Subject: Geared servo motor for our rental machines

Hello,

We rent out packing and conveying machines. They move from site to site, get hosed down, jam, and are restarted by people in a hurry. We need a geared AC servo motor, supplied as one unit, to turn their pinions, pulleys and levers. We would take about 3,000 a year. This is a middle-priced part: cost matters, but a stopped machine costs us more.

The motor is 1.5 kW and the reduction 8:1. At the output we need 52 N m continuously at 250 rpm, 155 N m peak for starts and stops, and up to 375 rpm. The shaft takes 1,500 N sideways at its middle. Backlash may be 15 arc minutes. The reducer should run 5,000 hours at rated load before anyone opens it. Air reaches 40 °C. The motor must be IP67 with its plugs on, except at its shaft. Our loads do not hang, so nothing must be held with the power off, but the position, with its turn count, must survive a power cut.

The unit bolts behind a machine wall with a 93 mm locating hole and four M10 threads on a 162 mm circle. The shaft ends 64.5 mm in front of the wall's rear face. Our hubs have a 28 mm bore, an 8 mm keyway and an M8 end screw, and are up to 45 mm long. Behind the wall there is room for 300 mm of length, 155 mm of width and 125 mm above the axis, without plugs. One fitter lifts it, so 18 kg at most.

Fitters must be able to change the motor on site without opening the reducer. Please use the standard 130 mm servo face there: 110 mm pilot, M8 screws on a 145 mm circle, 24 x 55 mm keyed shaft.

Our amplifiers are of the 200 V class and give 9.4 A, 29 A peak. The power plug is the four-pin military type, shell 18. The encoder plug has ten pins and brings 5 V, a battery and one serial pair.

You will have what any drives maker has: machining, grinding and winding in house, and suppliers for castings, forgings, sheet metal, mouldings, heat treatment and electronics.

Regards

## Design

**1. What the torque path must carry**

At 2,000 rpm, 1.5 kW is 1,500 / 209 = 7.2 N m at the rotor. Through 8:1 at an expected 90 % this gives 52 N m at 250 rpm. The 155 N m peak asks for 155 / 8 / 0.9 = 21.5 N m when running, and from rest, at an expected 85 %, for 155 / 8 / 0.85 = 22.8 N m. The worst case is peak torque with 1,500 N on the shaft. A jam comes on top: the rotor, at an estimated 0.0018 kg m², stores about 89 J at 3,000 rpm.

**2. Rollers instead of small gear teeth**

A planetary stage is the obvious choice. On a 93 mm ring, 8:1 leaves a sun of 93 / 7 = 13.3 mm. At peak, three of its teeth take about 970 N each in bending. That works in smooth running, but every jam lands on those few small teeth.

I choose a cycloidal stage, whose blunt teeth are pressed rather than bent. Discs with 16 teeth run in 18 rollers, and 16 / (18 - 16) = 8. A difference of one tooth would leave only 9 rollers. The 9 mm rollers turn on 5 mm pins held at both ends. The 93 mm circle is as large as the housing screws allow: 1.5 mm of iron remains between the rollers' groove and the screw holes. The price is profile grinding of the hardened discs.

**3. Two discs, half a turn apart**

The throw is 2.5 mm. At rated torque each disc pushes its cam across with 52 / 8 / 2 / 0.0025 = 1,300 N, about 1.9 kN with the radial part. Two opposed cams leave only a couple: 1,900 x 11.6 / 69.5 = 317 N on each input bearing. A single disc would put about 2.9 kN on the 17 mm pilot bearing, which would then last some 30 hours.

Each cam runs in a 28 x 40 x 10 roller cage, directly in the disc. With 23 kN of capacity and 2,250 rpm between cam and disc, (23 / 1.9)^(10/3) million turns is about 30,000 hours.

**4. Taking off the slow turn**

Eight 8 mm pins on a 61 mm circle stand in 16 mm holes of the discs, with 11 mm rollers on them. At peak the worst pin takes 77.5 / 0.061 = 1,270 N. From the far disc, 17 mm out of the carrier, this bends it to 430 MPa, where hardened steel yields only above some 1,500. The carrier is one piece with the output shaft, in 42CrMo4. Under the keyway the shaft is still as good as 24 mm round, and 155 N m gives 57 MPa there.

Stops load the reducer harder, because friction then helps the motor brake. At full current its 24.8 N m become 24.8 x 8 / 0.9 = 221 N m at the output. This bends the worst output pin to 430 x 221 / 155 = 613 MPa and puts 81 MPa on the shaft and 157 MPa on its key in a 45 mm hub. With two teeth of difference only a quarter of the ring rollers share the load, on levers of up to 20 mm. They count as 2.7 fully loaded ones, so the worst takes about 221 / 2 / 0.02 / 2.7 = 2,050 N, which bends its hardened 5 mm pin to some 650 MPa. A cage bears 1.9 x 221 / 52 = 8.1 kN, of about 22 kN static capacity, and the pilot bearing 1.35 of 2.3 kN. The bearings and hardened pins stand this once; fatigue of the pins, keyway and key under repeated stops has to be worked out before release.

**5. Side load close to the wall**

Two angular contact bearings, 30 and 35 mm in the bore, sit back to back astride a 2 mm web in the casing. Their lines of contact meet the axis about 54 mm apart, though the pair is only 29 mm long. Two deep groove bearings in that length would have a far shorter base. The 1,500 N becomes about 2.3 kN on the front bearing.

The seal's track is also the bearings' nut. It saves a part, and it takes the thrust when a hub is drawn on.

**6. A motor that comes off**

One shaft through motor and reducer would be shorter, but then a motor change opens the reducer. So the input shaft has its own two bearings and seal, and a blind 24 mm socket with a keyway. The grease stays in when the motor leaves. The motor centres itself by its shaft, so its pilot seat is bored loose, at 110.05. A clamp ring would avoid play at the key but needs length and an access hole. I use the key, with paste against fretting.

**7. Fitting the motor to 130 mm and to the amplifier**

- The stator is 120 mm outside, 80 in the bore and 60 long. At 52 long, the peak current would give 21.5 N m, and from rest only 21.5 x 8 x 0.85 = 146 N m at the output. The longer stack gives 21.5 x 60 / 52 = 24.8 N m. The air gap then carries 24.8 / (2π x 0.04² x 0.06) = 41 kPa of shear.
- Twelve teeth carry one coil each, facing ten magnets. A distributed winding has longer end turns, which cost length.
- The rated torque asks for 7.2 / 9.4 = 0.77 N m per ampere, which 52 mm would give. The 60 mm give 0.77 x 60 / 52 = 0.89, hence 0.89 x 314 / √3 = 161 V at top speed. The 39 V left under 200 must cover what the winding's resistance and inductance add, still to be worked out.
- Two branches share the current. At rated torque the 0.9 mm wire carries 7.2 / 0.89 / 2 = 4.0 A, or 6.4 A/mm².
- The core is a closed ring wound by a needle. A divided core winds faster but adds joints in the iron.

**8. Heat out, torque in**

The ribbed aluminium frame is shrunk on the core by 0.1 mm. Aluminium grows faster than steel, so the grip is gone near 95 °C. Heat-conducting epoxy fills the joint, and four tabs in keyways take the torque, 24.8 / 4 / 0.061 = 102 N each.

**9. Water, cables and position**

An O-ring lies under the connector box, and flat gaskets under both receptacles and the encoder cover. Liquid gasket closes the motor's own metal joints. The phase leads lie in a lap behind the winding, with about 70 mm of slack for closing the bracket and soldering. No cable crosses a moving joint.

A glass code disc gives the angle. A small magnet and battery-fed sensors on the board, which are not drawn, count the turns.

**Making, at 3,000 a year**

- Output casing and ring housing: sand-cast iron, turned. The pin seats are reamed.
- Adapter: gravity die-cast A356. It is too thick at its threads for pressure casting.
- Brackets, covers and connector box: die-cast A380, with draft, and cored out to even walls.
- Frame: extruded 6063, bored, broached and tapped.
- Output shaft: forged, because an 80 mm carrier on a 28 mm shaft wastes bar.
- Discs, eccentric and rollers: 100Cr6, hardened and ground.
- Input shaft, seal collar, motor shaft, rotor core, spacers and encoder hub: turned, with running seats ground.
- Laminations and end plates: stamped. Gaskets: die-cut.
- Insulators and ring carrier: moulded PBT. Connection rings: laser-cut copper, rolled.
- Encoder board: etched and populated by an electronics supplier.
- Bought: bearings, seals, pins, keys, clips, screws, magnets and receptacles. The 10 mm wide roller cages are made to order.

**Assembly and service**

1. Stack, line and wind the stator, fuse the wires to the rings, and shrink on the frame.
2. Fit the rotor in the front bracket and guide it into the stator. Close the rear, then fit box, encoder and cover.
3. Press the input shaft into the adapter. Stand it upright and add the ring housing, discs and eccentric.
4. Build the output shaft into the casing, lower it on and tighten eight M8 screws.
5. Slide the motor in and tighten four M8 screws.

On site, those four screws release the motor. The reducer's screws face the wall, so it opens only on the bench, where lever slots part its joints.

**Check against the brief**

- 1.5 kW, 8:1, 52 N m at 250 rpm: ratio met; torque to be tested, since it rests on 90 % efficiency.
- 155 N m peak: to be tested by a start under load. From rest an expected 85 % gives 24.8 x 8 x 0.85 = 169 N m; when running, 90 % gives 179 N m.
- Jams: not shown. The torque raised by the rotor's 89 J must be calculated from the stiffness of reducer and machine.
- 375 rpm: 3,000 / 8 fits the ratio; the voltage under load isn't shown yet.
- 1,500 N side load: to be tested; (14 / 2.3)^3 million turns, about 15,000 hours, estimated.
- Backlash: to be measured; 12 minutes estimated.
- 5,000 hours: to be tested; cages and pilot bearing together are estimated at 10,000, or 6,500 with the front bearing.
- 40 °C, IP67 and turn count after a power cut: to be tested.
- Room: met, with 274.5 of 300 mm behind the wall, 137 of 155 wide and 111 of 125 above the axis.
- 18 kg: 15.7 kg estimated, to be weighed.
- Wall, hubs, motor face and plugs: met, by a 93 mm boss, 11 mm holes on 162 mm and a shaft end at 64.5; a 28 mm shaft with 8 mm key and M8 thread; a 110.05 mm seat, M8 on 145 mm and a 24 mm socket whose floor lies 55.5 from the motor face; four and ten pins. A hub has 48.5 mm of shaft, so the end screw needs a cupped washer to reach a 45 mm hub.
- Cost: not costed; to be done before release.

Weak spots still open: only 1 mm of iron stands outside the casing's screw recesses, just behind the flange; if it breaks in trial machining, the recesses must open sideways. The four wall screws lie in line with the corners of the adapter and the motor flange, so they need an angled key. There is no brake, so the unit must not go on a hanging load. A stop at the full 29 A puts 221 N m on the hub and the machine behind it, more than the 155 asked for; braking current must be limited to 155 x 0.9 / 8 / 24.8 x 29 = 20 A, which the buyer has yet to confirm. Above 95 °C the stator relies on epoxy and tabs. The face between motor and reducer has no gasket, so water from hosing can reach the seals behind it; it needs one, not in the model yet. The output casing's machined iron is bare and can rust; outside its fits it must be painted.

design.py (build123d, millimetres) builds the pieces and their assembly, and ends with product, the parts list, where each made piece names the folder of its shop programs. Its other words: bodies: what moves as one, the first standing still; joins: how the copies of a body hold; joints: a tree, each at 0 in the pose drawn; couples: gears, screws, belts and cables; cables: drawn only; order: each copy with the way it comes from, and how far; show: about six seconds of the product at work; stands: false if it is held, hung or bolted down; mounted: what a wall, door or bench holds; yearly: how many are made in a year; spec: the ratings, loads, sizes and flows of such a product; drives: what moves each axis; tools: tool points with their payload; tolerances: datums, sizes and fits that matter, by piece. Part 1 of 3:

FILE: design.py
"""Geared AC servo actuator: a 1.5 kW motor of 130 mm frame on an 8:1 cycloidal reducer.

Round pieces are built along their own z, which points from the output end to the encoder; their y is up.
Turned contours are lists of (diameter, z) or (diameter, z, chamfer). A name in _AT is a station along the axis:
from the output face in the reducer, from the motor face in the motor.
"""
import math

from build123d import *


# ---------------------------------------------------------------- fits and threads
SLIP = 0.02  # play of a seat or a key
REGISTER_PLAY = 0.02  # H6 on h6, fine-turned and gauged, between the reducer's housings
RUN = 0.02  # play of a ground roller on its pin
PRESS = 0.04  # interference between two made pieces
LIGHT_PRESS = 0.02  # of a hardened ring, or of a bearing's seat
SHRINK_FIT = 0.1  # of the frame on the stator, cold: 85 MPa under the frame's grooves
LEAD_IN = 0.5
PITCH = {3: 0.5, 4: 0.7, 5: 0.8, 8: 1.25}
TAP_DRILL = {3: 2.5, 4: 3.3, 5: 4.2, 8: 6.8}
CLEARANCE = {3: 3.4, 4: 4.5, 5: 5.5, 8: 9}
HEAD_D = {3: 5.5, 4: 7, 5: 8.5, 8: 13}  # ISO 4762
SOCKET = {3: 2.5, 4: 3, 5: 4, 8: 6}
SPRING_WASHER = {3: (5.6, 1), 4: (7, 1.2), 5: (8.8, 1.6)}  # DIN 7980: outside, thickness
DIE_STOCK = 0.6  # on the machined faces of a die casting
DRAFT = 1

# ---------------------------------------------------------------- bought parts: bore, outside, width
FRONT_BEARING = (30, 55, 13)  # 7006 B, back to back with the next
BACK_BEARING = (35, 62, 14)  # 7007 B
PILOT_BEARING = (17, 30, 7)  # 6903
INPUT_BEARING = (40, 62, 12)  # 6908
DRIVE_BEARING = (30, 62, 16)  # 6206
TAIL_BEARING = (20, 47, 14)  # 6204
OUTPUT_SEAL = (35, 55, 7)  # DIN 3760
INPUT_SEAL = (45, 60, 7)
MOTOR_SEAL = (30, 47, 7)
WAVE = (39.2, 46.6, 2.2)  # as fitted
WAVE_T, WAVE_PRESS = 0.6, 0.3
CIRCLIP = {17: (1, 16.2, 3.8, 2.3, 1.7, 3.3), 30: (1.5, 28.6, 5, 3.5, 2, 4.2), 40: (1.75, 37.5, 6, 4.4, 2.5, 5.6), 62: (1.5, 63.2, 0, 2.3, 0, 14)}  # DIN 471, and a snap ring SB 62: thickness, groove, lug, back, hole, gap
CIRCLIP_PLAY = 0.1
KEY_SIZE = {8: (7, 4, 3.3), 5: (5, 3, 2.3)}  # DIN 6885 by width: height, depth in the shaft, depth in the hub

# ---------------------------------------------------------------- output casing
FLANGE_W, FLANGE_T, FLANGE_R = 137, 12, 8
AXIS_H = FLANGE_W / 2
MOUNT_PCD, MOUNT_D = 162, 11
BOSS_D, BOSS_H, BOSS_R = 93, 3.5, 2
NOSE_D, NOSE_AT, NOSE_R = 64, -11, 8
BODY_D = 129.5
CASING_L = 25
BOLTS, BOLT_PCD, BOLT_PHASE = 8, 114, 22.5
RECESS_D = 13.5
RECESS_DEPTH, CASING_WEB_BORE = 18, 50
PRY_W, PRY_DEPTH, PRY_REACH, PRY_R = 10, 1.5, 6, 3.5  # slots for a lever at both joints
REGISTER_D = 99.5
JOINT_GASKET_T = 0.5
FRONT_BEARING_AT, CASING_WEB_T = -2, 2
BACK_BEARING_AT = FRONT_BEARING_AT + FRONT_BEARING[2] + CASING_WEB_T
HUB_END_AT = BACK_BEARING_AT + BACK_BEARING[2]
SPIGOT_END_AT = 30.5

# ---------------------------------------------------------------- cycloidal stage
RING_PINS, TEETH = 18, 16
RATIO = TEETH // (RING_PINS - TEETH)
RING_PCD, RING_PIN_D, RING_PIN_L, RING_ROLLER_D = 93, 5, 36, 9
THROW = 2.5
FLANK_RELIEF, TIP_RELIEF, HOLE_PLAY = 0.005, 0.03, 0.01  # with the rollers' play, 12 minutes of backlash at the output
DISC_T, FLANK_END_D, DISC_EDGE, SPACER_T = 10, 84.8, 0.3, 1.5
SPACER_D, SPACER_BORE = RING_PCD - RING_ROLLER_D - 0.4, 74
DRIVE_PINS, DRIVE_PCD, DRIVE_PIN_D, DRIVE_PIN_L, DRIVE_ROLLER_D = 8, 61, 8, 35, 11
DRIVE_SEAT_D = DRIVE_PIN_D - 0.03  # R7: the m6 pins are pressed into the warmed carrier
PIN_CIRCLE_SWELL, PILOT_SEAT_SWELL = 0.03, 0.005  # the pins swell the carrier, so their circle and the pilot bearing's seat are cut small
DISC_HOLE_D = DRIVE_ROLLER_D + 2 * THROW + HOLE_PLAY
# At 52 N m and 2000 rpm each cam bears 1.9 kN on a cage of C = 23 kN (L10 30,000 h), and the pilot bearing 315 N (23,000 h).
CAM_D, CAM_W, CAM_FLANGE_D = 28, DISC_T + 0.1, 38
CAGE_ROLLERS, CAGE_ROLLER_D, CAGE_ROLLER_L = 14, 6, 8
DISC_BORE = CAM_D + 2 * CAGE_ROLLER_D + SLIP
ECCENTRIC_AT, ECCENTRIC_L = 38.5, 2 * CAM_W + SPACER_T
END_PLATE_D, END_PLATE_T, END_PLATE_BORE = 44, 1, 17.2
END_PLATE_AT = ECCENTRIC_AT - END_PLATE_T
INPUT_SHOULDER_AT = ECCENTRIC_AT + ECCENTRIC_L + END_PLATE_T
CAM_AT = (ECCENTRIC_AT, ECCENTRIC_AT + CAM_W + SPACER_T)
END_ROOM = 0.5  # between the input and the output side, for the gaskets' set and the housings' lengths
PILOT_BEARING_AT = END_PLATE_AT - CIRCLIP[17][0] - END_ROOM - PILOT_BEARING[2]
RING_ROLLER_L = ECCENTRIC_L
DRIVE_ROLLER_L = 24.4

# ---------------------------------------------------------------- ring housing
RING_AT, RING_L = CASING_L + JOINT_GASKET_T, 37
RING_PIN_AT = SPIGOT_END_AT + 0.5
RING_HOLE_D = 8.4  # the close series, which leaves 1.5 of wall to the rollers' room
LAND_D = 90.5  # the pins' seats open into this bore
ROLLER_GROOVE_D, ROLLER_GROOVE_AT, ROLLER_GROOVE_W = RING_PCD + RING_ROLLER_D + 0.6, ECCENTRIC_AT - 0.2, RING_ROLLER_L + 0.4

# ---------------------------------------------------------------- output shaft: 28 h6 with a DIN 6885 key and a DIN 332 M8 centre
SHAFT_D, TIP_AT, STEP_AT = 28, -64.5, -16
KEY_W, KEY_L, KEY_AT, KEY_ANGLE = 8, 36, -63.5, 135
END_THREAD, END_THREAD_L = 8, 18
COLLAR_AT = -15.5
COLLAR_PITCH, COLLAR_THREAD_END_AT, THREAD_RELIEF = 1, -8.5, (28.5, 2)  # M30 x 1; diameter and width of its relief
COLLAR_FLANGE_D, COLLAR_FLANGE_T, COLLAR_NOTCHES, COLLAR_NOTCH, COLLAR_NOTCH_R = 41, 2, 4, (5, 2.5), 2  # for a pin socket, behind the seal
BACK_SEAT_AT = BACK_BEARING_AT + 0.5  # clear of the bearing spacer
CARRIER_D, CARRIER_AT = 80, HUB_END_AT + 0.5
CARRIER_T = ECCENTRIC_AT - END_ROOM - CARRIER_AT  # a pin's seat bears 220 MPa at its mouth under 155 N m

# ---------------------------------------------------------------- adapter and input shaft
ADAPTER_AT = RING_AT + RING_L + JOINT_GASKET_T
SQUARE_AT, MOTOR_AT = 96, 120
MOTOR_W, ADAPTER_CORNER_D = 130, 160
MOTOR_PCD, MOTOR_PILOT_D, MOTOR_PILOT_H = 145, 110, 3  # standard face of a 130 mm servo motor
MOTOR_SEAT_D = MOTOR_PILOT_D + 0.05  # F8 on the standard h7 pilot: the motor centres itself by its shaft before it is bolted
BOLT_L, BOLT_THREAD_L, MOTOR_BOLT_L = 60, 18, 25
ADAPTER_HUB_D, ADAPTER_FLOOR_AT = 74, RING_PIN_AT + RING_PIN_L + 0.5
INPUT_SEAL_AT, INPUT_BEARING_AT, ADAPTER_HUB_END_AT = 66, 96, 112.5
INPUT_BEARING_END_AT = INPUT_BEARING_AT + INPUT_BEARING[2]
INPUT_SEAT_D = INPUT_BEARING[1] - LIGHT_PRESS  # N7, with retaining compound: the cams' load runs round the outer ring
ADAPTER_LIP_D, ADAPTER_ROOM_D = 56, 90
INPUT_TIP_AT, INPUT_END_AT = PILOT_BEARING_AT - 0.5, 112
SOCKET_AT, KEY_RELIEF_AT, KEY_RELIEF_W, KEY_RELIEF_D = 64.5, 68, 5, 32  # takes the standard motor shaft with its key
CAM_KEY_W, CAM_KEY_L = 5, 18

# ---------------------------------------------------------------- motor housing
MOTOR_FLANGE_T, MOTOR_CORNER_D = 10, 162
FRAME_AT, FRAME_L = 17, 70
FRAME_W, FLAT_W, FRAME_ROUND_D = 127, 83, 126
TOP_GROOVE_W, TOP_GROOVES = 3.5, [(8.9, 1.5), (14.7, 2.5), (20.5, 4), (26.3, 5.5)]  # from the middle, depth
SIDE_GROOVE_W, SIDE_GROOVE = 7.5, (25.4, 4)
TIE_SCREW = (-34.5, 58)  # the upper one of four
TIE_THREAD_L, FRONT_TIE_L, REAR_TIE_L = 16, 25, 40
NOTCH_W, NOTCH_DEPTH = 12, 5.5
GASKET_LAND = 3.5  # the least width of face that the liquid gasket has
CORE_X, CORE_W, CORE_FROM = 31.5, 12, 40.5
CORES = [(-CORE_X, TIE_SCREW[1] - CLEARANCE[5] / 2 - GASKET_LAND), (CORE_X, FRAME_W / 2 - TOP_GROOVES[-1][1] - GASKET_LAND)]  # across, up to
FACE_POCKET = (58, 62, 4)  # from and to this far from the axis, depth
FACE_PIN, FACE_PIN_D, FACE_PIN_END = (23, 58.3), 6, 12.5  # one of eight blind holes that thin the front bracket behind its spigot
BACK_PIN, BACK_PIN_D, BACK_PIN_END, PAD_PINS = (25, 58.7), 5, 5, [(-1, 62.5), (6, 62.3)]  # the same in the back of the rear bracket, and two under its pad
SPIGOT_L, BRACKET_BORE, REAR_ROOM_D = 2.5, 113, 115
FRAME_SWELL = (0.06, 0.08)  # of its front and rear seat once it is shrunk on; the brackets' spigots fit the swollen seats
DRIVE_BEARING_AT, FRONT_HUB_END_AT, FRONT_HUB_BORE = 4, 23, 55
COVER_D, COVER_SEAT_AT, COVER_PCD, COVER_NOSE_AT, COVER_PLAY = 87, 3, 76, -6.5, 0.07
COVER_BOSS_AT, COVER_THREAD_L, COVER_POCKET_DEPTH, COVER_LIP_D = 13.5, 7, 3, 43
MOTOR_SEAL_AT = -5
REAR_AT, REAR_L = FRAME_AT + FRAME_L, 26
REAR_WALL, RIB_T, INNER_BOSS_D, INNER_BOSS_Z = 4, 3, 9, 15.5
TAIL_BEARING_Z, TAIL_D = 5, 17
EARTH_STUD, EARTH_Z, EARTH_THREAD_L, EARTH_ANGLE = (32.5, 0), 15.5, 6.5, 95
PAD_H, PAD_W = 67, 57

# ---------------------------------------------------------------- stator and rotor
STATOR_D, STATOR_BORE, SLOTS = 120, 80, 12
FRONT_SPIGOT_D, REAR_SPIGOT_D = [STATOR_D + swell - SLIP for swell in FRAME_SWELL]
SHEETS, SHEET_T = 120, 0.5  # 104 would give only 146 N m at the output from rest
STACK_AT, STACK_L = 24, SHEETS * SHEET_T
# The shrink fit fades near 95 C. The frame therefore goes on over heat-conducting epoxy, and four tabs in broached keyways carry the torque (100 N each) and keep the stack centred.
TABS, TAB_W, TAB_H, TAB_ANGLE, TAB_ROOM = 4, 6, 2, 57, 0.4
FRAME_LAND_D = 118  # the stack stops on this
TOOTH_W, TIP_W, TIP_X, YOKE_X, SLOT_R = 11, 17.6, 41.5, 52.5, 0.4
NEEDLE_LANE = 3.2  # between two coils, and as wide as the slot's mouth: for a winding needle of 2.2; 46 turns fill 56 % of a coil's section
LINER_T, LINER_R, LINER_CUFF, LINER_FLAP_X = 0.25, 0.5, 2.5, 50.5  # the cuffs stand out of the stack for creepage
CAP_H, CAP_R, CAP_WALL = 4, 1.5, 1.3
CHEEK_H, CHEEK_W = (9, 11), (TIP_W, 26.4)  # at the tip and at the yoke
CARRIER_RING_AT = STACK_AT + STACK_L + CHEEK_H[1]
BUS_T, BUS_H, BUS_PLAY = 1, 2, 0.2  # strip on edge, in grooves with higher ribs between
BUS_R, BUS_ARC, BUS_GAP_ANGLE = {"star": 40.5, "W": 46.6, "V": 49.2, "U": 51.8}, 354, 255
BUS_FLOOR_T, BUS_RIB_H, BUS_RIB_T = 1.5, 3, 1.4
FORK_H, FORK_DEPTH, FORK_PRONG, COIL_FORK_W, LEAD_FORK_W = 6, 2, 1, 1, 1.6  # forks stand clear of the ribs: a wire is laid in, and fused between two electrodes
WIRE_D, COIL_END_R, COIL_END_ANGLE, COIL_END_HOLE_D = 0.9, 43.5, 12, 1.6
LEAD_ANGLES = {"U": 58, "V": 66, "W": 74}
TRAY_BORE, TRAY_DEPTH, CARRIER_KEY_W = 57, 4, 3.4  # the tray keeps the leads' slack off the rotor
POLES, CORE_FLAT_R, CORE_D, CORE_BORE = 10, 35, 73, 34
MAGNET_W, MAGNET_R, BANDING_T = 21, 39, 0.3
MOTOR_SHAFT_D, MOTOR_TIP_AT, MOTOR_STEP_AT = 24, -55, -5  # standard 24 h6 x 55
MOTOR_KEY_L, MOTOR_KEY_AT = 36, MOTOR_TIP_AT + 5

# ---------------------------------------------------------------- connector box and power receptacle (MIL-DTL-5015, shell 18)
BOX_AT, BOX_Y = 93, -13
BOX_L, BOX_W, BOX_H, BOX_BULGE, BOX_SKIRT = 37, 38, 21, 2, 3
FOOT_T, LEDGE_W, LEDGE_H, BACK_LEDGE_H = 4, 42, 8.5, 11
FOOT_X = REAR_AT + REAR_L / 2 - BOX_AT
FOOT_PITCH, FOOT_THREAD_L = (18, 51), 5
FOOT_SEAT_W, FOOT_SEAT_DEPTH, LEDGE_R = 7, 0.3, 0.8  # the seats of the screws stay bare and earth the box
BOX_POCKET_D, BOX_FLOOR, LEAD_HOLE_D = 29, 3.5, 14
LEAD_D, LEAD_PITCH, LEAD_SLEEVE = 2.1, 2.4, (11, LEAD_HOLE_D, 9)
BOX_CORE_PITCH, BOX_CORE_D, BOX_CORE_H = (28, 29), 5.5, 9.5
O_RING_BORE, O_RING_CORD, O_RING_GROOVE = 17, 2, (2.7, 1.55)
RECEPTACLE_W, RECEPTACLE_T, RECEPTACLE_PITCH, RECEPTACLE_H = 35, 2.5, 27, 22.2
RECEPTACLE_THREAD_D, RECEPTACLE_THREAD_P = 28.6, 25.4 / 18  # 1-1/8 - 18 UNEF
RECEPTACLE_BACK_D, RECEPTACLE_BACK_L, CONTACT_PITCH, CUP_L = 24, 6, 6.6, 4
RECEPTACLE_GASKET_T, SQUEEZE, RECEPTACLE_THREAD_L = 0.8, 0.15, 7

# ---------------------------------------------------------------- encoder
MOTOR_L = 154.5
CAN_D, CAN_WALL, CAN_SIDE_L, CAN_CROWN_D = 83, 3.5, 35, 56
CAN_GASKET_T, EAR_STOP_D, EAR_STOP_H, CAN_PILOT_H = 1.5, 8, 1.2, 3  # the ears clamp on stops, which leave the gasket 20 % of squeeze
CAN_AT = REAR_AT + REAR_L + EAR_STOP_H
EAR_PCD, EAR_D, EAR_T, EAR_THREAD_L = 93, 11, 6, 8
TURRET_X, TURRET_W, TURRET_H, TURRET_L, TURRET_ROOF = 22, 30, 56, 29, 8
TURRET_CORE_W = 10  # the roof is thick only under the receptacle's screws
SIGNAL_W, SIGNAL_T, SIGNAL_PITCH, SIGNAL_HOLE_D, SIGNAL_BACK_L, SIGNAL_THREAD_L = 24, 2, 17, 14, 9, 5.2
STUB_D, STUB_AT, STUB_L, STUB_THREAD_L = 10, REAR_AT + REAR_L + 1, 8, 9
STUB_TAPER, HUB_DRAW = 1 / 10, 0.5  # the taper centres the hub and grips it; room to draw it on
HUB_L, HUB_FLANGE_Z, HUB_WEB_Z = 16, 15, 11
CODE_DISC, TURN_MAGNET = (14, 26, 1), (7, 12, 2)  # the track is centred on the hub under a microscope while the glue sets
POST_PCD, POST_D, POST_H, POST_THREAD_L = 54, 7, 19.5, 7
BOARD_D, BOARD_T, BOARD_HOLE_D, BOARD_AT = 64, 1.6, 3.2, REAR_AT + REAR_L + POST_H
HEADER_XY, HEADER_WAYS, HEADER_PITCH = (6, 15), 5, 2  # JST PH


# ---------------------------------------------------------------- helpers
def polar(radius, angle):
    return radius * math.cos(math.radians(angle)), radius * math.sin(math.radians(angle))


def on_circle(diameter, count, phase=0):
    return [polar(diameter / 2, phase + k * 360 / count) for k in range(count)]


def on_grid(pitch_x, pitch_y, x=0, y=0):
    return [(x + i * pitch_x / 2, y + j * pitch_y / 2) for i, j in ((1, 1), (-1, 1), (-1, -1), (1, -1))]


def on_eight(x, y):
    """This place and its mirror image, on each side of a square."""
    return [place for side in (-1, 1) for place in on_circle(2 * math.hypot(x, y), 4, math.degrees(math.atan2(y, side * x)))]


def since(station, points):
    """A contour that is given in stations, moved so that this station is z = 0."""
    return [(d, z - station, *edge) for d, z, *edge in points]


def contour(points, bore=False):
    """The (radius, z) corners of a turned contour, with its chamfers worked in."""
    line = [Vector(p[0] / 2, p[1]) for p in points]
    face = Vector(1 if bore else -1, 0)
    around = [line[0] + face, *line, line[-1] + face]
    corners = []
    for before, corner, after, (_, _, *edge) in zip(around, line, around[2:], points):
        corners += [corner + (v - corner).normalized() * edge[0] for v in (before, after)] if edge else [corner]
    return [(c.X, c.Y) for c in corners]


def section(outside, bore=None, radius=0):
    """The half section of a turned shape, to revolve about z; radius rounds all its corners."""
    bore = bore or [(0, outside[0][1]), (0, outside[-1][1])]
    corners = list(dict.fromkeys(contour(outside) + contour(bore, True)[::-1]))
    with BuildSketch(Plane.XZ) as half:
        with BuildLine():
            Polyline(*corners, close=True)
        make_face()
        if radius:
            fillet(half.vertices(), radius)
    return half.sketch


def tube(bore, outside, length, edge=0):
    """The half section of a plain ring."""
    broken = (edge,) if edge else ()
    return section([(outside, 0, *broken), (outside, length, *broken)], [(bore, 0, *broken), (bore, length, *broken)])


def drill_depth(size, thread_length):
    return thread_length + 2.5 * PITCH[size]


def tapped_hole(size, length):
    """A blind tapped hole that opens at z = 0 and runs toward -z."""
    core, depth = TAP_DRILL[size], drill_depth(size, length)
    with BuildPart() as hole:
        revolve(section([(0, -depth - 0.18 * core), (core, -depth), (core, -length), (size, -length), (size, 0)]), Axis.Z)
    return hole.part


def circlip_groove(size, at, behind=False):
    """The section of a groove whose ring bears on the face at this station, from in front or from behind."""
    thickness, groove, *_ = CIRCLIP[size]
    start = at if behind else at - thickness - CIRCLIP_PLAY
    return Pos(0, 0, start) * tube(*sorted((groove, 2 * size - groove)), thickness + CIRCLIP_PLAY)


def keyway(shaft_d, width, start, length):
    """The round-ended outline of a keyway, on its floor; it opens toward +x."""
    with BuildSketch(Plane.YZ.offset(shaft_d / 2 - KEY_SIZE[width][1])) as slot:
        with Locations((0, start + length / 2)):
            SlotOverall(length, width, rotation=90)
    return slot.sketch


def hub_keyway(bore, width):
    with BuildSketch() as slot:
        Rectangle(bore / 2 + KEY_SIZE[width][2], width + SLIP, align=(Align.MIN, Align.CENTER))
    return slot.sketch


def pry_slots():
    with BuildSketch() as slots:
        with PolarLocations(BODY_D / 2 + PRY_R, 2):
            RectangleRounded(2 * PRY_REACH + 2 * PRY_R, PRY_W, PRY_R)
    return slots.sketch


def motor_square(corner_d):
    with BuildSketch() as square:
        Rectangle(MOTOR_W, MOTOR_W)
        Circle(corner_d / 2, mode=Mode.INTERSECT)
    return square.sketch


def frame_outline(pad_top=0):
    """Four flats round the stator, with the corners left free for the motor bolts."""
    with BuildSketch() as outline:
        Rectangle(FRAME_W, FLAT_W)
        Rectangle(FLAT_W, FRAME_W)
        Circle(FRAME_ROUND_D / 2)
        if pad_top:
            with Locations((BOX_Y, 0)):
                Rectangle(PAD_W, pad_top, align=(Align.CENTER, Align.MIN))
        fillet([v for v in outline.vertices() if abs(math.hypot(v.X, v.Y) - FRAME_ROUND_D / 2) < 0.01], 4)
        fillet([v for v in outline.vertices() if max(abs(v.X), abs(v.Y)) > FRAME_W / 2 - 0.01], 1)
    return outline.sketch


BOLT_HOLES = on_circle(BOLT_PCD, BOLTS, BOLT_PHASE)
MOUNT_HOLES = on_circle(MOUNT_PCD, 4, 45)
MOTOR_HOLES = on_circle(MOTOR_PCD, 4, 45)
RING_SEATS = on_circle(RING_PCD, RING_PINS)
DRIVE_SEATS = on_circle(DRIVE_PCD, DRIVE_PINS)
CARRIER_HOLES = on_circle(DRIVE_PCD - PIN_CIRCLE_SWELL, DRIVE_PINS)
TIE_ANGLE = math.degrees(math.atan2(TIE_SCREW[1], TIE_SCREW[0]))
TIE_HOLES = on_circle(2 * math.hypot(*TIE_SCREW), 4, TIE_ANGLE)
COVER_HOLES = on_circle(COVER_PCD, 3, 90)
EAR_HOLES = on_circle(EAR_PCD, 4)
POST_HOLES = on_circle(POST_PCD, 3, 30)
FOOT_HOLES = on_grid(*FOOT_PITCH, x=FOOT_X)
PAD_HOLES = [(BOX_Y + y, BOX_AT - REAR_AT + x) for x, y in FOOT_HOLES]  # across, along
RECEPTACLE_HOLES = on_grid(RECEPTACLE_PITCH, RECEPTACLE_PITCH)
CONTACTS = on_grid(CONTACT_PITCH, CONTACT_PITCH)
SIGNAL_HOLES = on_grid(SIGNAL_PITCH, SIGNAL_PITCH)
FLIP = Rot(180, 0, 0)
UPWARD = Rot(-90, 0, 0)  # turns z onto a round piece's y

# ---------------------------------------------------------------- reducer
CASING_OUTSIDE = [(NOSE_D, NOSE_AT), (BOSS_D, -BOSS_H), (BOSS_D, 0), (BODY_D, 0), (BODY_D, CASING_L, 0.3), (REGISTER_D - REGISTER_PLAY, CASING_L), (REGISTER_D - REGISTER_PLAY, SPIGOT_END_AT, LEAD_IN)]
CASING_BORE = [(FRONT_BEARING[1], NOSE_AT, LEAD_IN), (FRONT_BEARING[1], FRONT_BEARING_AT + FRONT_BEARING[2]), (CASING_WEB_BORE, FRONT_BEARING_AT + FRONT_BEARING[2]), (CASING_WEB_BORE, BACK_BEARING_AT),
               (BACK_BEARING[1], BACK_BEARING_AT), (BACK_BEARING[1], HUB_END_AT, LEAD_IN), (CARRIER_D + 4, HUB_END_AT), (CARRIER_D + 8, SPIGOT_END_AT)]


def make_output_casing():
    with BuildPart() as casing:
        with BuildSketch():
            RectangleRounded(FLANGE_W, FLANGE_W, FLANGE_R)
            Circle(BOSS_D / 2, mode=Mode.SUBTRACT)
        extrude(amount=FLANGE_T)
        revolve(section(CASING_OUTSIDE, CASING_BORE), Axis.Z)
        for (diameter, at), radius in zip(CASING_OUTSIDE, (NOSE_R, BOSS_R)):
            fillet([e for e in casing.edges().filter_by(GeomType.CIRCLE) if math.isclose(2 * e.radius, diameter) and math.isclose(e.arc_center.Z, at)], radius)
        with BuildSketch():
            with Locations(*MOUNT_HOLES):
                Circle(MOUNT_D / 2)
            with Locations(*BOLT_HOLES):
                Circle(CLEARANCE[8] / 2)
        extrude(amount=CASING_L, mode=Mode.SUBTRACT)
        with BuildSketch():
            with Locations(*BOLT_HOLES):
                Circle(RECESS_D / 2)
        extrude(amount=RECESS_DEPTH, mode=Mode.SUBTRACT)
        extrude(Pos(0, 0, CASING_L) * pry_slots(), amount=-PRY_DEPTH, mode=Mode.SUBTRACT)
    return casing.part


RING_OUTSIDE = since(RING_AT, [(BODY_D, RING_AT, 0.3), (BODY_D, RING_AT + RING_L, 0.3), (REGISTER_D - REGISTER_PLAY, RING_AT + RING_L), (REGISTER_D - REGISTER_PLAY, RING_PIN_AT + RING_PIN_L, LEAD_IN)])
RING_BORE = since(RING_AT, [(REGISTER_D, RING_AT, LEAD_IN), (REGISTER_D, RING_PIN_AT), (LAND_D, RING_PIN_AT), (LAND_D, RING_PIN_AT + RING_PIN_L)])


def make_ring_housing():
    with BuildPart() as ring:
        revolve(section(RING_OUTSIDE, RING_BORE), Axis.Z)
        revolve(Pos(0, 0, ROLLER_GROOVE_AT - RING_AT) * tube(LAND_D - 2, ROLLER_GROOVE_D, ROLLER_GROOVE_W), Axis.Z, mode=Mode.SUBTRACT)
        with Locations(*RING_SEATS):
            Hole((RING_PIN_D + SLIP) / 2)
        with Locations(*BOLT_HOLES):
            Hole(RING_HOLE_D / 2)
    return ring.part


JOINT_GASKET, JOINT_GASKET_HOLE_D = (REGISTER_D + 0.1, BODY_D - 0.5), 8.3


def make_joint_gasket():
    with BuildPart() as gasket:
        with BuildSketch():
            Circle(JOINT_GASKET[1] / 2)
            Circle(JOINT_GASKET[0] / 2, mode=Mode.SUBTRACT)
            with Locations(*BOLT_HOLES):
                Circle(JOINT_GASKET_HOLE_D / 2, mode=Mode.SUBTRACT)
        extrude(amount=JOINT_GASKET_T)
    return gasket.part


ADAPTER_L = MOTOR_AT - ADAPTER_AT
ADAPTER_OUTSIDE = since(ADAPTER_AT, [(BODY_D, ADAPTER_AT, 0.3), (BODY_D, SQUARE_AT, 0.8), (ADAPTER_CORNER_D, SQUARE_AT), (ADAPTER_CORNER_D, MOTOR_AT, 0.6)])
ADAPTER_HUB = since(ADAPTER_AT, [(ADAPTER_HUB_D, ADAPTER_AT), (ADAPTER_HUB_D + 0.6, ADAPTER_FLOOR_AT, 1.5)])  # as cast
ADAPTER_REGISTER = since(ADAPTER_AT, [(REGISTER_D, ADAPTER_AT, LEAD_IN), (REGISTER_D, ADAPTER_FLOOR_AT)])
ADAPTER_SEAL_SEAT = since(ADAPTER_AT, [(INPUT_SEAL[1], ADAPTER_AT, 0.8), (INPUT_SEAL[1], INPUT_SEAL_AT + INPUT_SEAL[2]), (ADAPTER_LIP_D, INPUT_SEAL_AT + INPUT_SEAL[2])])
ADAPTER_BEARING_SEAT = since(ADAPTER_AT, [(ADAPTER_LIP_D, INPUT_BEARING_AT), (INPUT_SEAT_D, INPUT_BEARING_AT), (INPUT_SEAT_D, ADAPTER_HUB_END_AT, LEAD_IN)])
ADAPTER_PILOT = since(ADAPTER_AT, [(ADAPTER_ROOM_D, ADAPTER_HUB_END_AT), (ADAPTER_ROOM_D, MOTOR_AT - MOTOR_PILOT_H - 1), (MOTOR_SEAT_D, MOTOR_AT - MOTOR_PILOT_H - 1), (MOTOR_SEAT_D, MOTOR_AT, LEAD_IN)])
ADAPTER_POCKET = since(ADAPTER_AT, [(97, 79), (98, 86), (104, 93), (107, MOTOR_AT + 10)]), since(ADAPTER_AT, [(78, 79), (73, MOTOR_AT + 10)])  # as cast, round the hub


def make_adapter():
    with BuildPart() as adapter:
        revolve(section(ADAPTER_HUB + ADAPTER_REGISTER[::-1] + ADAPTER_OUTSIDE, ADAPTER_SEAL_SEAT + ADAPTER_BEARING_SEAT + ADAPTER_PILOT), Axis.Z)
        revolve(section(*ADAPTER_POCKET, radius=4), Axis.Z, mode=Mode.SUBTRACT)
        revolve(circlip_groove(62, INPUT_BEARING_END_AT - ADAPTER_AT, behind=True), Axis.Z, mode=Mode.SUBTRACT)
        Box(MOTOR_W, MOTOR_W, 3 * ADAPTER_L, mode=Mode.INTERSECT)
        with Locations(*BOLT_HOLES):
            add(FLIP * tapped_hole(8, BOLT_THREAD_L), mode=Mode.SUBTRACT)
        with Locations(*MOTOR_HOLES):
            Hole(8 / 2)
        extrude(pry_slots(), amount=PRY_DEPTH, mode=Mode.SUBTRACT)
    return adapter.part


OUTPUT_OUTSIDE = [(SHAFT_D, TIP_AT, 1), (SHAFT_D, STEP_AT), (FRONT_BEARING[0], STEP_AT + 1), (FRONT_BEARING[0], BACK_SEAT_AT), (BACK_BEARING[0], BACK_SEAT_AT, 0.8),
                  (BACK_BEARING[0], HUB_END_AT), (42, HUB_END_AT), (42, CARRIER_AT), (CARRIER_D, CARRIER_AT, LEAD_IN), (CARRIER_D, CARRIER_AT + CARRIER_T, LEAD_IN)]
PILOT_SEAT_D = PILOT_BEARING[1] - LIGHT_PRESS - PILOT_SEAT_SWELL  # N6: the cams' load runs round the outer ring
OUTPUT_POCKET = [(0, INPUT_TIP_AT - 0.7), (26, INPUT_TIP_AT - 0.7), (26, PILOT_BEARING_AT), (PILOT_SEAT_D, PILOT_BEARING_AT),
                 (PILOT_SEAT_D, END_PLATE_AT - END_ROOM, LEAD_IN), (END_PLATE_D + 2, END_PLATE_AT - END_ROOM), (END_PLATE_D + 2, CARRIER_AT + CARRIER_T)]
END_COUNTERSINK = 10


def make_output_shaft():
    with BuildPart() as shaft:
        revolve(section(OUTPUT_OUTSIDE, [(0, TIP_AT), *OUTPUT_POCKET]), Axis.Z)
        revolve(Pos(0, 0, COLLAR_THREAD_END_AT) * tube(THREAD_RELIEF[0], OUTPUT_SEAL[0], THREAD_RELIEF[1]), Axis.Z, mode=Mode.SUBTRACT)
        extrude(keyway(SHAFT_D, KEY_W, KEY_AT - KEY_W, KEY_L + 1.5 * KEY_W), amount=KEY_W, mode=Mode.SUBTRACT)
        with Locations((0, 0, TIP_AT)):
            add(FLIP * tapped_hole(END_THREAD, END_THREAD_L), mode=Mode.SUBTRACT)
            Cone(END_COUNTERSINK / 2, 0, END_COUNTERSINK / 2, align=(Align.CENTER, Align.CENTER, Align.MIN), mode=Mode.SUBTRACT)
        with Locations(*CARRIER_HOLES):
            Hole(DRIVE_SEAT_D / 2)
    return shaft.part


COLLAR_L, COLLAR_THREAD_L = FRONT_BEARING_AT - COLLAR_AT, COLLAR_THREAD_END_AT + 0.5 - COLLAR_AT
COLLAR_OUTSIDE = [(OUTPUT_SEAL[0], 0, 0.7), (OUTPUT_SEAL[0], COLLAR_L - COLLAR_FLANGE_T), (COLLAR_FLANGE_D, COLLAR_L - COLLAR_FLANGE_T, 0.3), (COLLAR_FLANGE_D, COLLAR_L, 0.3)]
COLLAR_BORE = [(FRONT_BEARING[0], 0), (FRONT_BEARING[0], COLLAR_THREAD_L), (FRONT_BEARING[0] + SLIP, COLLAR_THREAD_L), (FRONT_BEARING[0] + SLIP, COLLAR_L, LEAD_IN)]
BEARING_SPACER = (FRONT_BEARING[0] + 0.1, 40, CASING_WEB_T)  # ground to suit: 0.03 under the casing's web gives 500 N of preload
RING_ROLLER = (RING_PIN_D + RUN, RING_ROLLER_D, RING_ROLLER_L, 0.3)
DRIVE_ROLLER = (DRIVE_PIN_D + RUN, DRIVE_ROLLER_D, DRIVE_ROLLER_L, 0.3)
SPACER = (SPACER_BORE, SPACER_D, SPACER_T)


def plain_ring(*sizes):
    with BuildPart() as ring:
        revolve(tube(*sizes), Axis.Z)
    return ring.part


def make_seal_collar():
    """The seal's track and the bearings' nut in one: its plain bore centres it, and at 60 N m it clamps both inner rings and their spacer against the shaft's shoulder."""
    width, depth = COLLAR_NOTCH
    with BuildPart() as collar:
        revolve(section(COLLAR_OUTSIDE, COLLAR_BORE), Axis.Z)
        with BuildSketch(Plane.XY.offset(COLLAR_L)):
            with PolarLocations(COLLAR_FLANGE_D / 2, COLLAR_NOTCHES):
                RectangleRounded(2 * depth, width, COLLAR_NOTCH_R)
        extrude(amount=-COLLAR_FLANGE_T, mode=Mode.SUBTRACT)
    return collar.part


def make_bearing_spacer():
    return plain_ring(*BEARING_SPACER)


def make_ring_roller():
    return plain_ring(*RING_ROLLER)


def make_output_roller():
    return plain_ring(*DRIVE_ROLLER)


def make_disc_spacer():
    return plain_ring(*SPACER)


def flank(t):
    """A point of the tooth gap that lies on +x: the trochoid of a ring pin, moved in by the roller's radius, and eased toward the tip."""
    order = RATIO + 1
    pin = Vector(*polar(RING_PCD / 2, t)) - Vector(*polar(THROW, order * t))
    normal = Vector(*polar(RING_PCD / 2, t)) - Vector(*polar(THROW * order, order * t))
    return pin - normal.normalized() * (RING_ROLLER_D / 2 + FLANK_RELIEF + TIP_RELIEF * (t * TEETH / 180) ** 12)


def tooth_gap(count):
    """Points of one gap from tip to tip; the tooth before it stands on +x."""
    low, high = 0, 180 / TEETH
    for _ in range(40):
        middle = (low + high) / 2
        low, high = (middle, high) if flank(middle).length < FLANK_END_D / 2 else (low, middle)
    return [flank(low * (2 * k / (count - 1) - 1)).rotate(Axis.Z, 180 / TEETH) for k in range(count)]


def make_cycloid_disc():
    """The teeth are profile-ground after hardening; an arc blends the two flanks of each."""
    with BuildPart() as disc:
        with BuildSketch():
            with BuildLine():
                gaps = [Spline(*[p.rotate(Axis.Z, k * 360 / TEETH) for p in tooth_gap(25)]) for k in range(TEETH)]
                for before, gap in zip(gaps[-1:] + gaps, gaps):
                    TangentArc(before @ 1, gap @ 0, tangent=before % 1)
            make_face()
            Circle(DISC_BORE / 2, mode=Mode.SUBTRACT)
            with Locations(*DRIVE_SEATS):
                Circle(DISC_HOLE_D / 2, mode=Mode.SUBTRACT)
        extrude(amount=DISC_T)
        chamfer([e for e in disc.edges().filter_by(GeomType.CIRCLE) if e.radius > DISC_HOLE_D], DISC_EDGE)
    return disc.part


CAM_OUTSIDE = [(CAM_D, 0, LEAD_IN), (CAM_D, CAM_W)]


def make_eccentric():
    with BuildPart() as eccentric:
        with Locations((0, 0, ECCENTRIC_L / 2)):
            Cylinder(CAM_FLANGE_D / 2, SPACER_T)
        cam = revolve(section(CAM_OUTSIDE), Axis.Z, mode=Mode.PRIVATE)
        add(Pos(0, THROW, 0) * cam)
        add(Pos(0, -THROW, ECCENTRIC_L) * FLIP * cam)
        Hole(PILOT_BEARING[0] / 2)
        chamfer([e for e in eccentric.edges().filter_by(GeomType.CIRCLE) if e.radius < CAM_D / 3], LEAD_IN)
        extrude(hub_keyway(PILOT_BEARING[0], CAM_KEY_W), amount=ECCENTRIC_L, mode=Mode.SUBTRACT)
    return eccentric.part


def make_end_plate():
    return plain_ring(END_PLATE_BORE, END_PLATE_D, END_PLATE_T)


PILOT_JOURNAL_D = PILOT_BEARING[0] - 0.01  # g6: the load stands still on the inner ring, which floats here
ECCENTRIC_SEAT_D = PILOT_BEARING[0] + LIGHT_PRESS  # the press alone holds 90 N m; the key clocks the cams
INPUT_OUTSIDE = since(INPUT_TIP_AT, [(PILOT_JOURNAL_D, INPUT_TIP_AT, LEAD_IN), (PILOT_JOURNAL_D, END_PLATE_AT - 0.5), (ECCENTRIC_SEAT_D, END_PLATE_AT - 0.5), (ECCENTRIC_SEAT_D, INPUT_SHOULDER_AT),
                                     (INPUT_SEAL[0] - 2, INPUT_SHOULDER_AT), (INPUT_SEAL[0], INPUT_SHOULDER_AT + 3), (INPUT_SEAL[0], INPUT_BEARING_AT), (INPUT_BEARING[0], INPUT_BEARING_AT),
                                     (INPUT_BEARING[0], INPUT_END_AT, LEAD_IN)])
INPUT_SOCKET = since(INPUT_TIP_AT, [(0, SOCKET_AT), (MOTOR_SHAFT_D, SOCKET_AT), (MOTOR_SHAFT_D, INPUT_END_AT, 1)])
CAM_KEY_AT = ECCENTRIC_AT + (ECCENTRIC_L - CAM_KEY_L) / 2


def make_input_shaft():
    with BuildPart() as shaft:
        revolve(section(INPUT_OUTSIDE, [(0, 0), *INPUT_SOCKET]), Axis.Z)
        revolve(circlip_groove(17, END_PLATE_AT - INPUT_TIP_AT), Axis.Z, mode=Mode.SUBTRACT)
        revolve(circlip_groove(40, INPUT_BEARING_END_AT - INPUT_TIP_AT, behind=True), Axis.Z, mode=Mode.SUBTRACT)
        revolve(Pos(0, 0, KEY_RELIEF_AT - INPUT_TIP_AT) * tube(MOTOR_SHAFT_D - 2, KEY_RELIEF_D, KEY_RELIEF_W), Axis.Z, mode=Mode.SUBTRACT)
        extrude(Pos(0, 0, KEY_RELIEF_AT + 1 - INPUT_TIP_AT) * hub_keyway(MOTOR_SHAFT_D, KEY_W), amount=INPUT_END_AT - KEY_RELIEF_AT, mode=Mode.SUBTRACT)
        extrude(keyway(PILOT_BEARING[0], CAM_KEY_W, CAM_KEY_AT - INPUT_TIP_AT, CAM_KEY_L), amount=CAM_KEY_W, mode=Mode.SUBTRACT)
    return shaft.part


# ---------------------------------------------------------------- motor housing
FRONT_PILOT = [(MOTOR_PILOT_D - SLIP, -MOTOR_PILOT_H, LEAD_IN), (MOTOR_PILOT_D - SLIP, 0), (MOTOR_CORNER_D + 2, 0)]
FRONT_SPIGOT = [(MOTOR_CORNER_D + 2, FRAME_AT), (FRONT_SPIGOT_D, FRAME_AT), (FRONT_SPIGOT_D, FRAME_AT + SPIGOT_L, LEAD_IN)]
FRONT_BORE = [(COVER_D + 1, -MOTOR_PILOT_H, LEAD_IN), (COVER_D + 1, COVER_SEAT_AT), (DRIVE_BEARING[1], COVER_SEAT_AT, LEAD_IN), (DRIVE_BEARING[1], DRIVE_BEARING_AT + DRIVE_BEARING[2]),
              (FRONT_HUB_BORE, DRIVE_BEARING_AT + DRIVE_BEARING[2]), (FRONT_HUB_BORE, FRONT_HUB_END_AT)]


def rib(inner, outer, start, end):
    """A drafted radial rib along +x, which stands on z = start and ends at z = end."""
    with BuildPart() as web:
        with BuildSketch(Plane.XY.offset(start)):
            with Locations(((inner + outer) / 2, 0)):
                Rectangle(outer - inner, RIB_T + 0.6)
        extrude(amount=end - start, taper=2)
    return web.part


def boss(diameter, start, end):
    """A drafted boss of this diameter at its end."""
    with BuildPart() as post:
        revolve(section([(diameter + 0.07 * abs(end - start), start), (diameter, end)]), Axis.Z)
    return post.part


def die_core(outline, depth, taper, radius=0.8):
    """The steel that makes a drafted pocket: it enters at the outline, and its end is rounded."""
    with BuildPart() as core:
        extrude(outline, amount=depth, taper=taper)
        fillet(core.edges().group_by(Axis.Z)[-1 if depth > 0 else 0], radius)
    return core.part


def corner_cores():
    """Pockets that open from a bracket's room into its eight corners"""
    with BuildSketch() as pockets:
        with PolarLocations(0, 4):
            for x, top in CORES:
                with Locations((x, top)):
                    RectangleRounded(CORE_W, top - CORE_FROM, 2, align=(Align.CENTER, Align.MAX))
    return pockets.sketch


def spigot_gaps():
    """The spigot ends square at each of those pockets."""
    with BuildSketch() as gaps:
        with PolarLocations(0, 4):
            with GridLocations(2 * CORE_X, 0, 2, 1):
                with Locations((0, CORE_FROM)):
                    Rectangle(CORE_W + 0.6, STATOR_D / 2 - CORE_FROM, align=(Align.CENTER, Align.MIN))
    return gaps.sketch


def cored_holes(places, diameter, start, end):
    """Tapered pins that stay under this diameter."""
    with BuildPart() as pins:
        with Locations(*places):
            add(boss(diameter - 0.07 * abs(end - start), start, end))
    return pins.part


def screw_notches():
    with BuildSketch() as notches:
        with PolarLocations(0, 4):
            with Locations((TIE_SCREW[0], TIE_SCREW[1] + NOTCH_W / 2)):
                SlotCenterToCenter(NOTCH_W, NOTCH_W, rotation=90)
    with BuildPart() as room:
        extrude(Pos(0, 0, NOTCH_DEPTH) * notches.sketch, amount=-NOTCH_DEPTH - DIE_STOCK, taper=-2)
    return room.part


def face_pocket():
    """One of four pockets that core out the flange from its hidden face"""
    inner, outer, _ = FACE_POCKET
    with BuildSketch() as pockets:
        Rectangle(2 * outer, 2 * outer)
        Circle(MOTOR_PCD / 2 + 1, mode=Mode.INTERSECT)
        Circle(inner, mode=Mode.SUBTRACT)
        with Locations(*MOTOR_HOLES):
            Circle(CLEARANCE[8] / 2 + 2.5, mode=Mode.SUBTRACT)
        with PolarLocations(math.hypot(*TIE_SCREW), 4, TIE_ANGLE):
            SlotCenterToCenter(NOTCH_W, NOTCH_W + 4.4, mode=Mode.SUBTRACT)
    upper = pockets.faces().sort_by(Axis.Y)[-1]
    return upper.fillet_2d(1.2, upper.vertices())


def front_bracket_casting():
    s, seat = DIE_STOCK, DRIVE_BEARING_AT + DRIVE_BEARING[2]
    with BuildPart() as casting:
        extrude(Pos(0, 0, -s) * motor_square(MOTOR_CORNER_D), amount=MOTOR_FLANGE_T + s, taper=DRAFT)
        extrude(Pos(0, 0, MOTOR_FLANGE_T) * frame_outline(), amount=FRAME_AT - MOTOR_FLANGE_T + s, taper=DRAFT)
        revolve(section([(MOTOR_PILOT_D + 2 * s, -MOTOR_PILOT_H - s), (MOTOR_PILOT_D + 3 * s, -s), (STATOR_D + 3 * s, 0), (STATOR_D + 3 * s, FRAME_AT + s), (STATOR_D + 2 * s, FRAME_AT + SPIGOT_L + s),
                         (80, FRAME_AT + SPIGOT_L + s), (80, FRONT_HUB_END_AT)]), Axis.Z)
        # room for the end windings
        revolve(section([(BRACKET_BORE - 1, 4), (BRACKET_BORE + 1, 35)], [(99, 4), (93, 7.5), (70, 7.5), (68, 35)], radius=1.5), Axis.Z, mode=Mode.SUBTRACT)
        add(die_core(Pos(0, 0, FRAME_AT + s) * corner_cores(), NOTCH_DEPTH + 2.5 - FRAME_AT - s, 1.5), mode=Mode.SUBTRACT)
        extrude(Pos(0, 0, FRAME_AT + s) * spigot_gaps(), amount=SPIGOT_L, mode=Mode.SUBTRACT)
        add(screw_notches(), mode=Mode.SUBTRACT)
        pocket = die_core(Pos(0, 0, -s) * face_pocket(), FACE_POCKET[2] + s, 3, 0.6)
        with PolarLocations(0, 4):
            add(pocket, mode=Mode.SUBTRACT)
        add(cored_holes(on_eight(*FACE_PIN), FACE_PIN_D, -s, FACE_PIN_END), mode=Mode.SUBTRACT)
        add(cored_holes(TIE_HOLES, CLEARANCE[5] - s, FRAME_AT + s, NOTCH_DEPTH), mode=Mode.SUBTRACT)
        add(cored_holes(MOTOR_HOLES, CLEARANCE[8] - s, MOTOR_FLANGE_T, -s), mode=Mode.SUBTRACT)
        with PolarLocations(0, 6, 30):
            add(rib(33, BRACKET_BORE / 2 + 2, 3, COVER_BOSS_AT - 3))
        with Locations(*COVER_HOLES):
            add(boss(INNER_BOSS_D, 6, COVER_BOSS_AT))
        revolve(section([(COVER_D + 1 - 2 * s, -MOTOR_PILOT_H - s), (COVER_D - 2 * s, COVER_SEAT_AT - s), (DRIVE_BEARING[1] - 1.5 * s, COVER_SEAT_AT - s), (DRIVE_BEARING[1] - 3.5 * s, seat - s),
                         (FRONT_HUB_BORE - 2 * s, seat - s), (FRONT_HUB_BORE - 3 * s, FRONT_HUB_END_AT)]), Axis.Z, mode=Mode.SUBTRACT)
    return casting.part

def make_front_bracket():
    with BuildPart() as bracket:
        add(front_bracket_casting())
        hub = [(100, FRAME_AT + SPIGOT_L), (100, FRONT_HUB_END_AT + 1)]
        revolve(section(FRONT_PILOT + FRONT_SPIGOT + hub, FRONT_BORE[:-1] + [(FRONT_HUB_BORE, FRONT_HUB_END_AT + 1)]), Axis.Z, mode=Mode.INTERSECT)
        with Locations(*MOTOR_HOLES):
            Hole(CLEARANCE[8] / 2)
        with Locations(*TIE_HOLES):
            Hole(CLEARANCE[5] / 2)
        with Locations(*[(x, y, COVER_SEAT_AT) for x, y in COVER_HOLES]):
            add(FLIP * tapped_hole(4, COVER_THREAD_L), mode=Mode.SUBTRACT)
    return bracket.part


COVER_SPIGOT = [(COVER_D + 2, COVER_SEAT_AT), (DRIVE_BEARING[1] - COVER_PLAY, COVER_SEAT_AT), (DRIVE_BEARING[1] - COVER_PLAY, DRIVE_BEARING_AT, 0.3)]
COVER_BORE = [(COVER_LIP_D, COVER_NOSE_AT), (COVER_LIP_D, MOTOR_SEAL_AT), (MOTOR_SEAL[1], MOTOR_SEAL_AT), (MOTOR_SEAL[1], COVER_SEAT_AT, LEAD_IN), (FRONT_HUB_BORE - 1, COVER_SEAT_AT), (FRONT_HUB_BORE, DRIVE_BEARING_AT)]


def bearing_cover_casting():
    """It clamps the drive-end bearing and holds the oil seal"""
    s = DIE_STOCK
    with BuildPart() as casting:
        revolve(section([(54, COVER_NOSE_AT), (55, -MOTOR_PILOT_H), (COVER_D - 0.4, -MOTOR_PILOT_H), (COVER_D, COVER_SEAT_AT + s), (DRIVE_BEARING[1] + 3 * s, COVER_SEAT_AT + s), (DRIVE_BEARING[1] + 2 * s, DRIVE_BEARING_AT + s)],
                        [(COVER_LIP_D - 3 * s, COVER_NOSE_AT), (COVER_LIP_D - 2 * s, MOTOR_SEAL_AT + s), (MOTOR_SEAL[1] - 3 * s, MOTOR_SEAL_AT + s), (MOTOR_SEAL[1] - 1.5 * s, DRIVE_BEARING_AT + s)]), Axis.Z)
        with BuildSketch(Plane.XY.offset(-MOTOR_PILOT_H), mode=Mode.PRIVATE) as pockets:
            with Locations(*[Rot(0, 0, 90 + 40 * k) for k in range(9) if k % 3]):
                Polygon((29, -8.5), (39, -12), (39, 12), (29, 8.5), align=None)
            fillet(pockets.vertices(), 2.5)
            with Locations(*COVER_HOLES):
                Circle(HEAD_D[4] / 2 + 0.7)
        add(die_core(pockets.sketch, COVER_POCKET_DEPTH, 5, 0.5), mode=Mode.SUBTRACT)
    return casting.part


def make_bearing_cover():
    with BuildPart() as cover:
        add(bearing_cover_casting())
        revolve(section([(COVER_D + 2, COVER_NOSE_AT - 1), *COVER_SPIGOT], [(COVER_LIP_D, COVER_NOSE_AT - 1), *COVER_BORE[1:]]), Axis.Z, mode=Mode.INTERSECT)
        with Locations(*COVER_HOLES):
            Hole(CLEARANCE[4] / 2)
    return cover.part


def frame_profile():
    with BuildSketch() as profile:
        add(frame_outline())
        with Locations(Rot(0, 0, 0), Rot(0, 0, 180)):
            for side in (-1, 1):
                for across, depth in TOP_GROOVES:
                    with Locations((side * across, FRAME_W / 2)):
                        RectangleRounded(TOP_GROOVE_W, 2 * depth, 0.6, mode=Mode.SUBTRACT)
                with Locations((FRAME_W / 2, side * SIDE_GROOVE[0])):
                    RectangleRounded(2 * SIDE_GROOVE[1], SIDE_GROOVE_W, 1, mode=Mode.SUBTRACT)
        Circle(FRAME_LAND_D / 2, mode=Mode.SUBTRACT)
    return profile.sketch


def frame_keyways():
    """The cross that one broach cuts for the stator's tabs"""
    with BuildSketch() as cross:
        with PolarLocations(0, TABS, TAB_ANGLE):
            Rectangle(STATOR_D / 2 + TAB_H + TAB_ROOM, TAB_W + SLIP, align=(Align.MIN, Align.CENTER))
    return cross.sketch


FRAME_SPIGOT_SEAT = [(STATOR_D, 0, LEAD_IN), (STATOR_D, SPIGOT_L + 0.5), (FRAME_LAND_D - 1, SPIGOT_L + 0.5)]
FRAME_STATOR_SEAT = [(FRAME_LAND_D - 1, STACK_AT - FRAME_AT), (STATOR_D, STACK_AT - FRAME_AT), (STATOR_D, FRAME_L, LEAD_IN)]


def make_frame():
    with BuildPart() as frame:
        extrude(frame_profile(), amount=FRAME_L)
        revolve(section([(MOTOR_CORNER_D, 0), (MOTOR_CORNER_D, FRAME_L)], FRAME_SPIGOT_SEAT + FRAME_STATOR_SEAT), Axis.Z, mode=Mode.INTERSECT)
        extrude(frame_keyways(), amount=FRAME_L, mode=Mode.SUBTRACT)
        with Locations(*TIE_HOLES):
            with Locations(FLIP, Pos(0, 0, FRAME_L)):
                add(tapped_hole(5, TIE_THREAD_L), mode=Mode.SUBTRACT)
    return frame.part


TAIL_FLOOR_Z = TAIL_BEARING_Z + TAIL_BEARING[2] + WAVE[2]
REAR_SPIGOT = [(REAR_SPIGOT_D, -SPIGOT_L, LEAD_IN), (REAR_SPIGOT_D, 0), (MOTOR_CORNER_D + 2, 0)]
REAR_BORE = [(TAIL_BEARING[1] + SLIP, TAIL_BEARING_Z - 1, LEAD_IN), (TAIL_BEARING[1] + SLIP, TAIL_FLOOR_Z), (TAIL_D + 1, TAIL_FLOOR_Z), (TAIL_D + 1, REAR_L)]
CAN_BORE = CAN_D - 2 * CAN_WALL


def lead_core():
    """The slide that casts the hole of the leads under size"""
    return Pos(BOX_Y, 0, REAR_L / 2) * UPWARD * boss(LEAD_HOLE_D - 2, PAD_H + 30, BUS_R["U"])


def rear_bracket_casting():
    s, floor = DIE_STOCK, REAR_L - REAR_WALL
    with BuildPart() as casting:
        extrude(Pos(0, 0, -s) * frame_outline(PAD_H + 1), amount=REAR_L + s, taper=DRAFT)
        revolve(section([(STATOR_D + 2 * s, -SPIGOT_L - s), (STATOR_D + 3 * s, -s)]), Axis.Z)
        # room for the end windings and the bus rings, round the bearing hub
        revolve(section([(REAR_ROOM_D + 1, -15), (REAR_ROOM_D - 1, floor)], [(54, -15), (56, floor)], radius=1.5), Axis.Z, mode=Mode.SUBTRACT)
        revolve(section([(70, -SPIGOT_L - s), (70, TAIL_BEARING_Z - 1 - s), (TAIL_BEARING[1] - 1.5 * s, TAIL_BEARING_Z - 1 - s), (TAIL_BEARING[1] - 3.5 * s, TAIL_FLOOR_Z - s),
                         (TAIL_D, TAIL_FLOOR_Z - s), (TAIL_D - s, REAR_L)]), Axis.Z, mode=Mode.SUBTRACT)
        add(die_core(Pos(0, 0, -s) * corner_cores(), floor + s, DRAFT), mode=Mode.SUBTRACT)
        extrude(Pos(0, 0, -s) * spigot_gaps(), amount=-SPIGOT_L, mode=Mode.SUBTRACT)
        add(cored_holes(on_eight(*BACK_PIN) + PAD_PINS, BACK_PIN_D, REAR_L, BACK_PIN_END), mode=Mode.SUBTRACT)
        add(lead_core(), mode=Mode.SUBTRACT)
        add(cored_holes(TIE_HOLES, CLEARANCE[5] - s / 2, -s, REAR_L), mode=Mode.SUBTRACT)
        with PolarLocations(0, 4):
            add(rib(26, REAR_ROOM_D / 2 + 2, floor + 1, INNER_BOSS_Z + 1))
        with Locations(*EAR_HOLES):
            add(boss(INNER_BOSS_D, floor + 1, INNER_BOSS_Z))
            add(boss(EAR_STOP_D, REAR_L, REAR_L + EAR_STOP_H))
        with BuildSketch(Plane.XY.offset(floor + 1)):  # the earth screw's boss leans on the hub
            with Locations((EARTH_STUD[0] - 1.5, EARTH_STUD[1])):
                SlotCenterToCenter(3, INNER_BOSS_D)
        extrude(amount=EARTH_Z - floor - 1, taper=2)
        # pilot of the encoder cover and posts of the board
        revolve(section([(CAN_BORE - 0.3, REAR_L), (CAN_BORE - 0.8, REAR_L + CAN_PILOT_H)], [(CAN_BORE - 6, REAR_L), (CAN_BORE - 5.5, REAR_L + CAN_PILOT_H)]), Axis.Z)
        with Locations(*POST_HOLES):
            add(boss(POST_D, REAR_L, REAR_L + POST_H + s))
    return casting.part
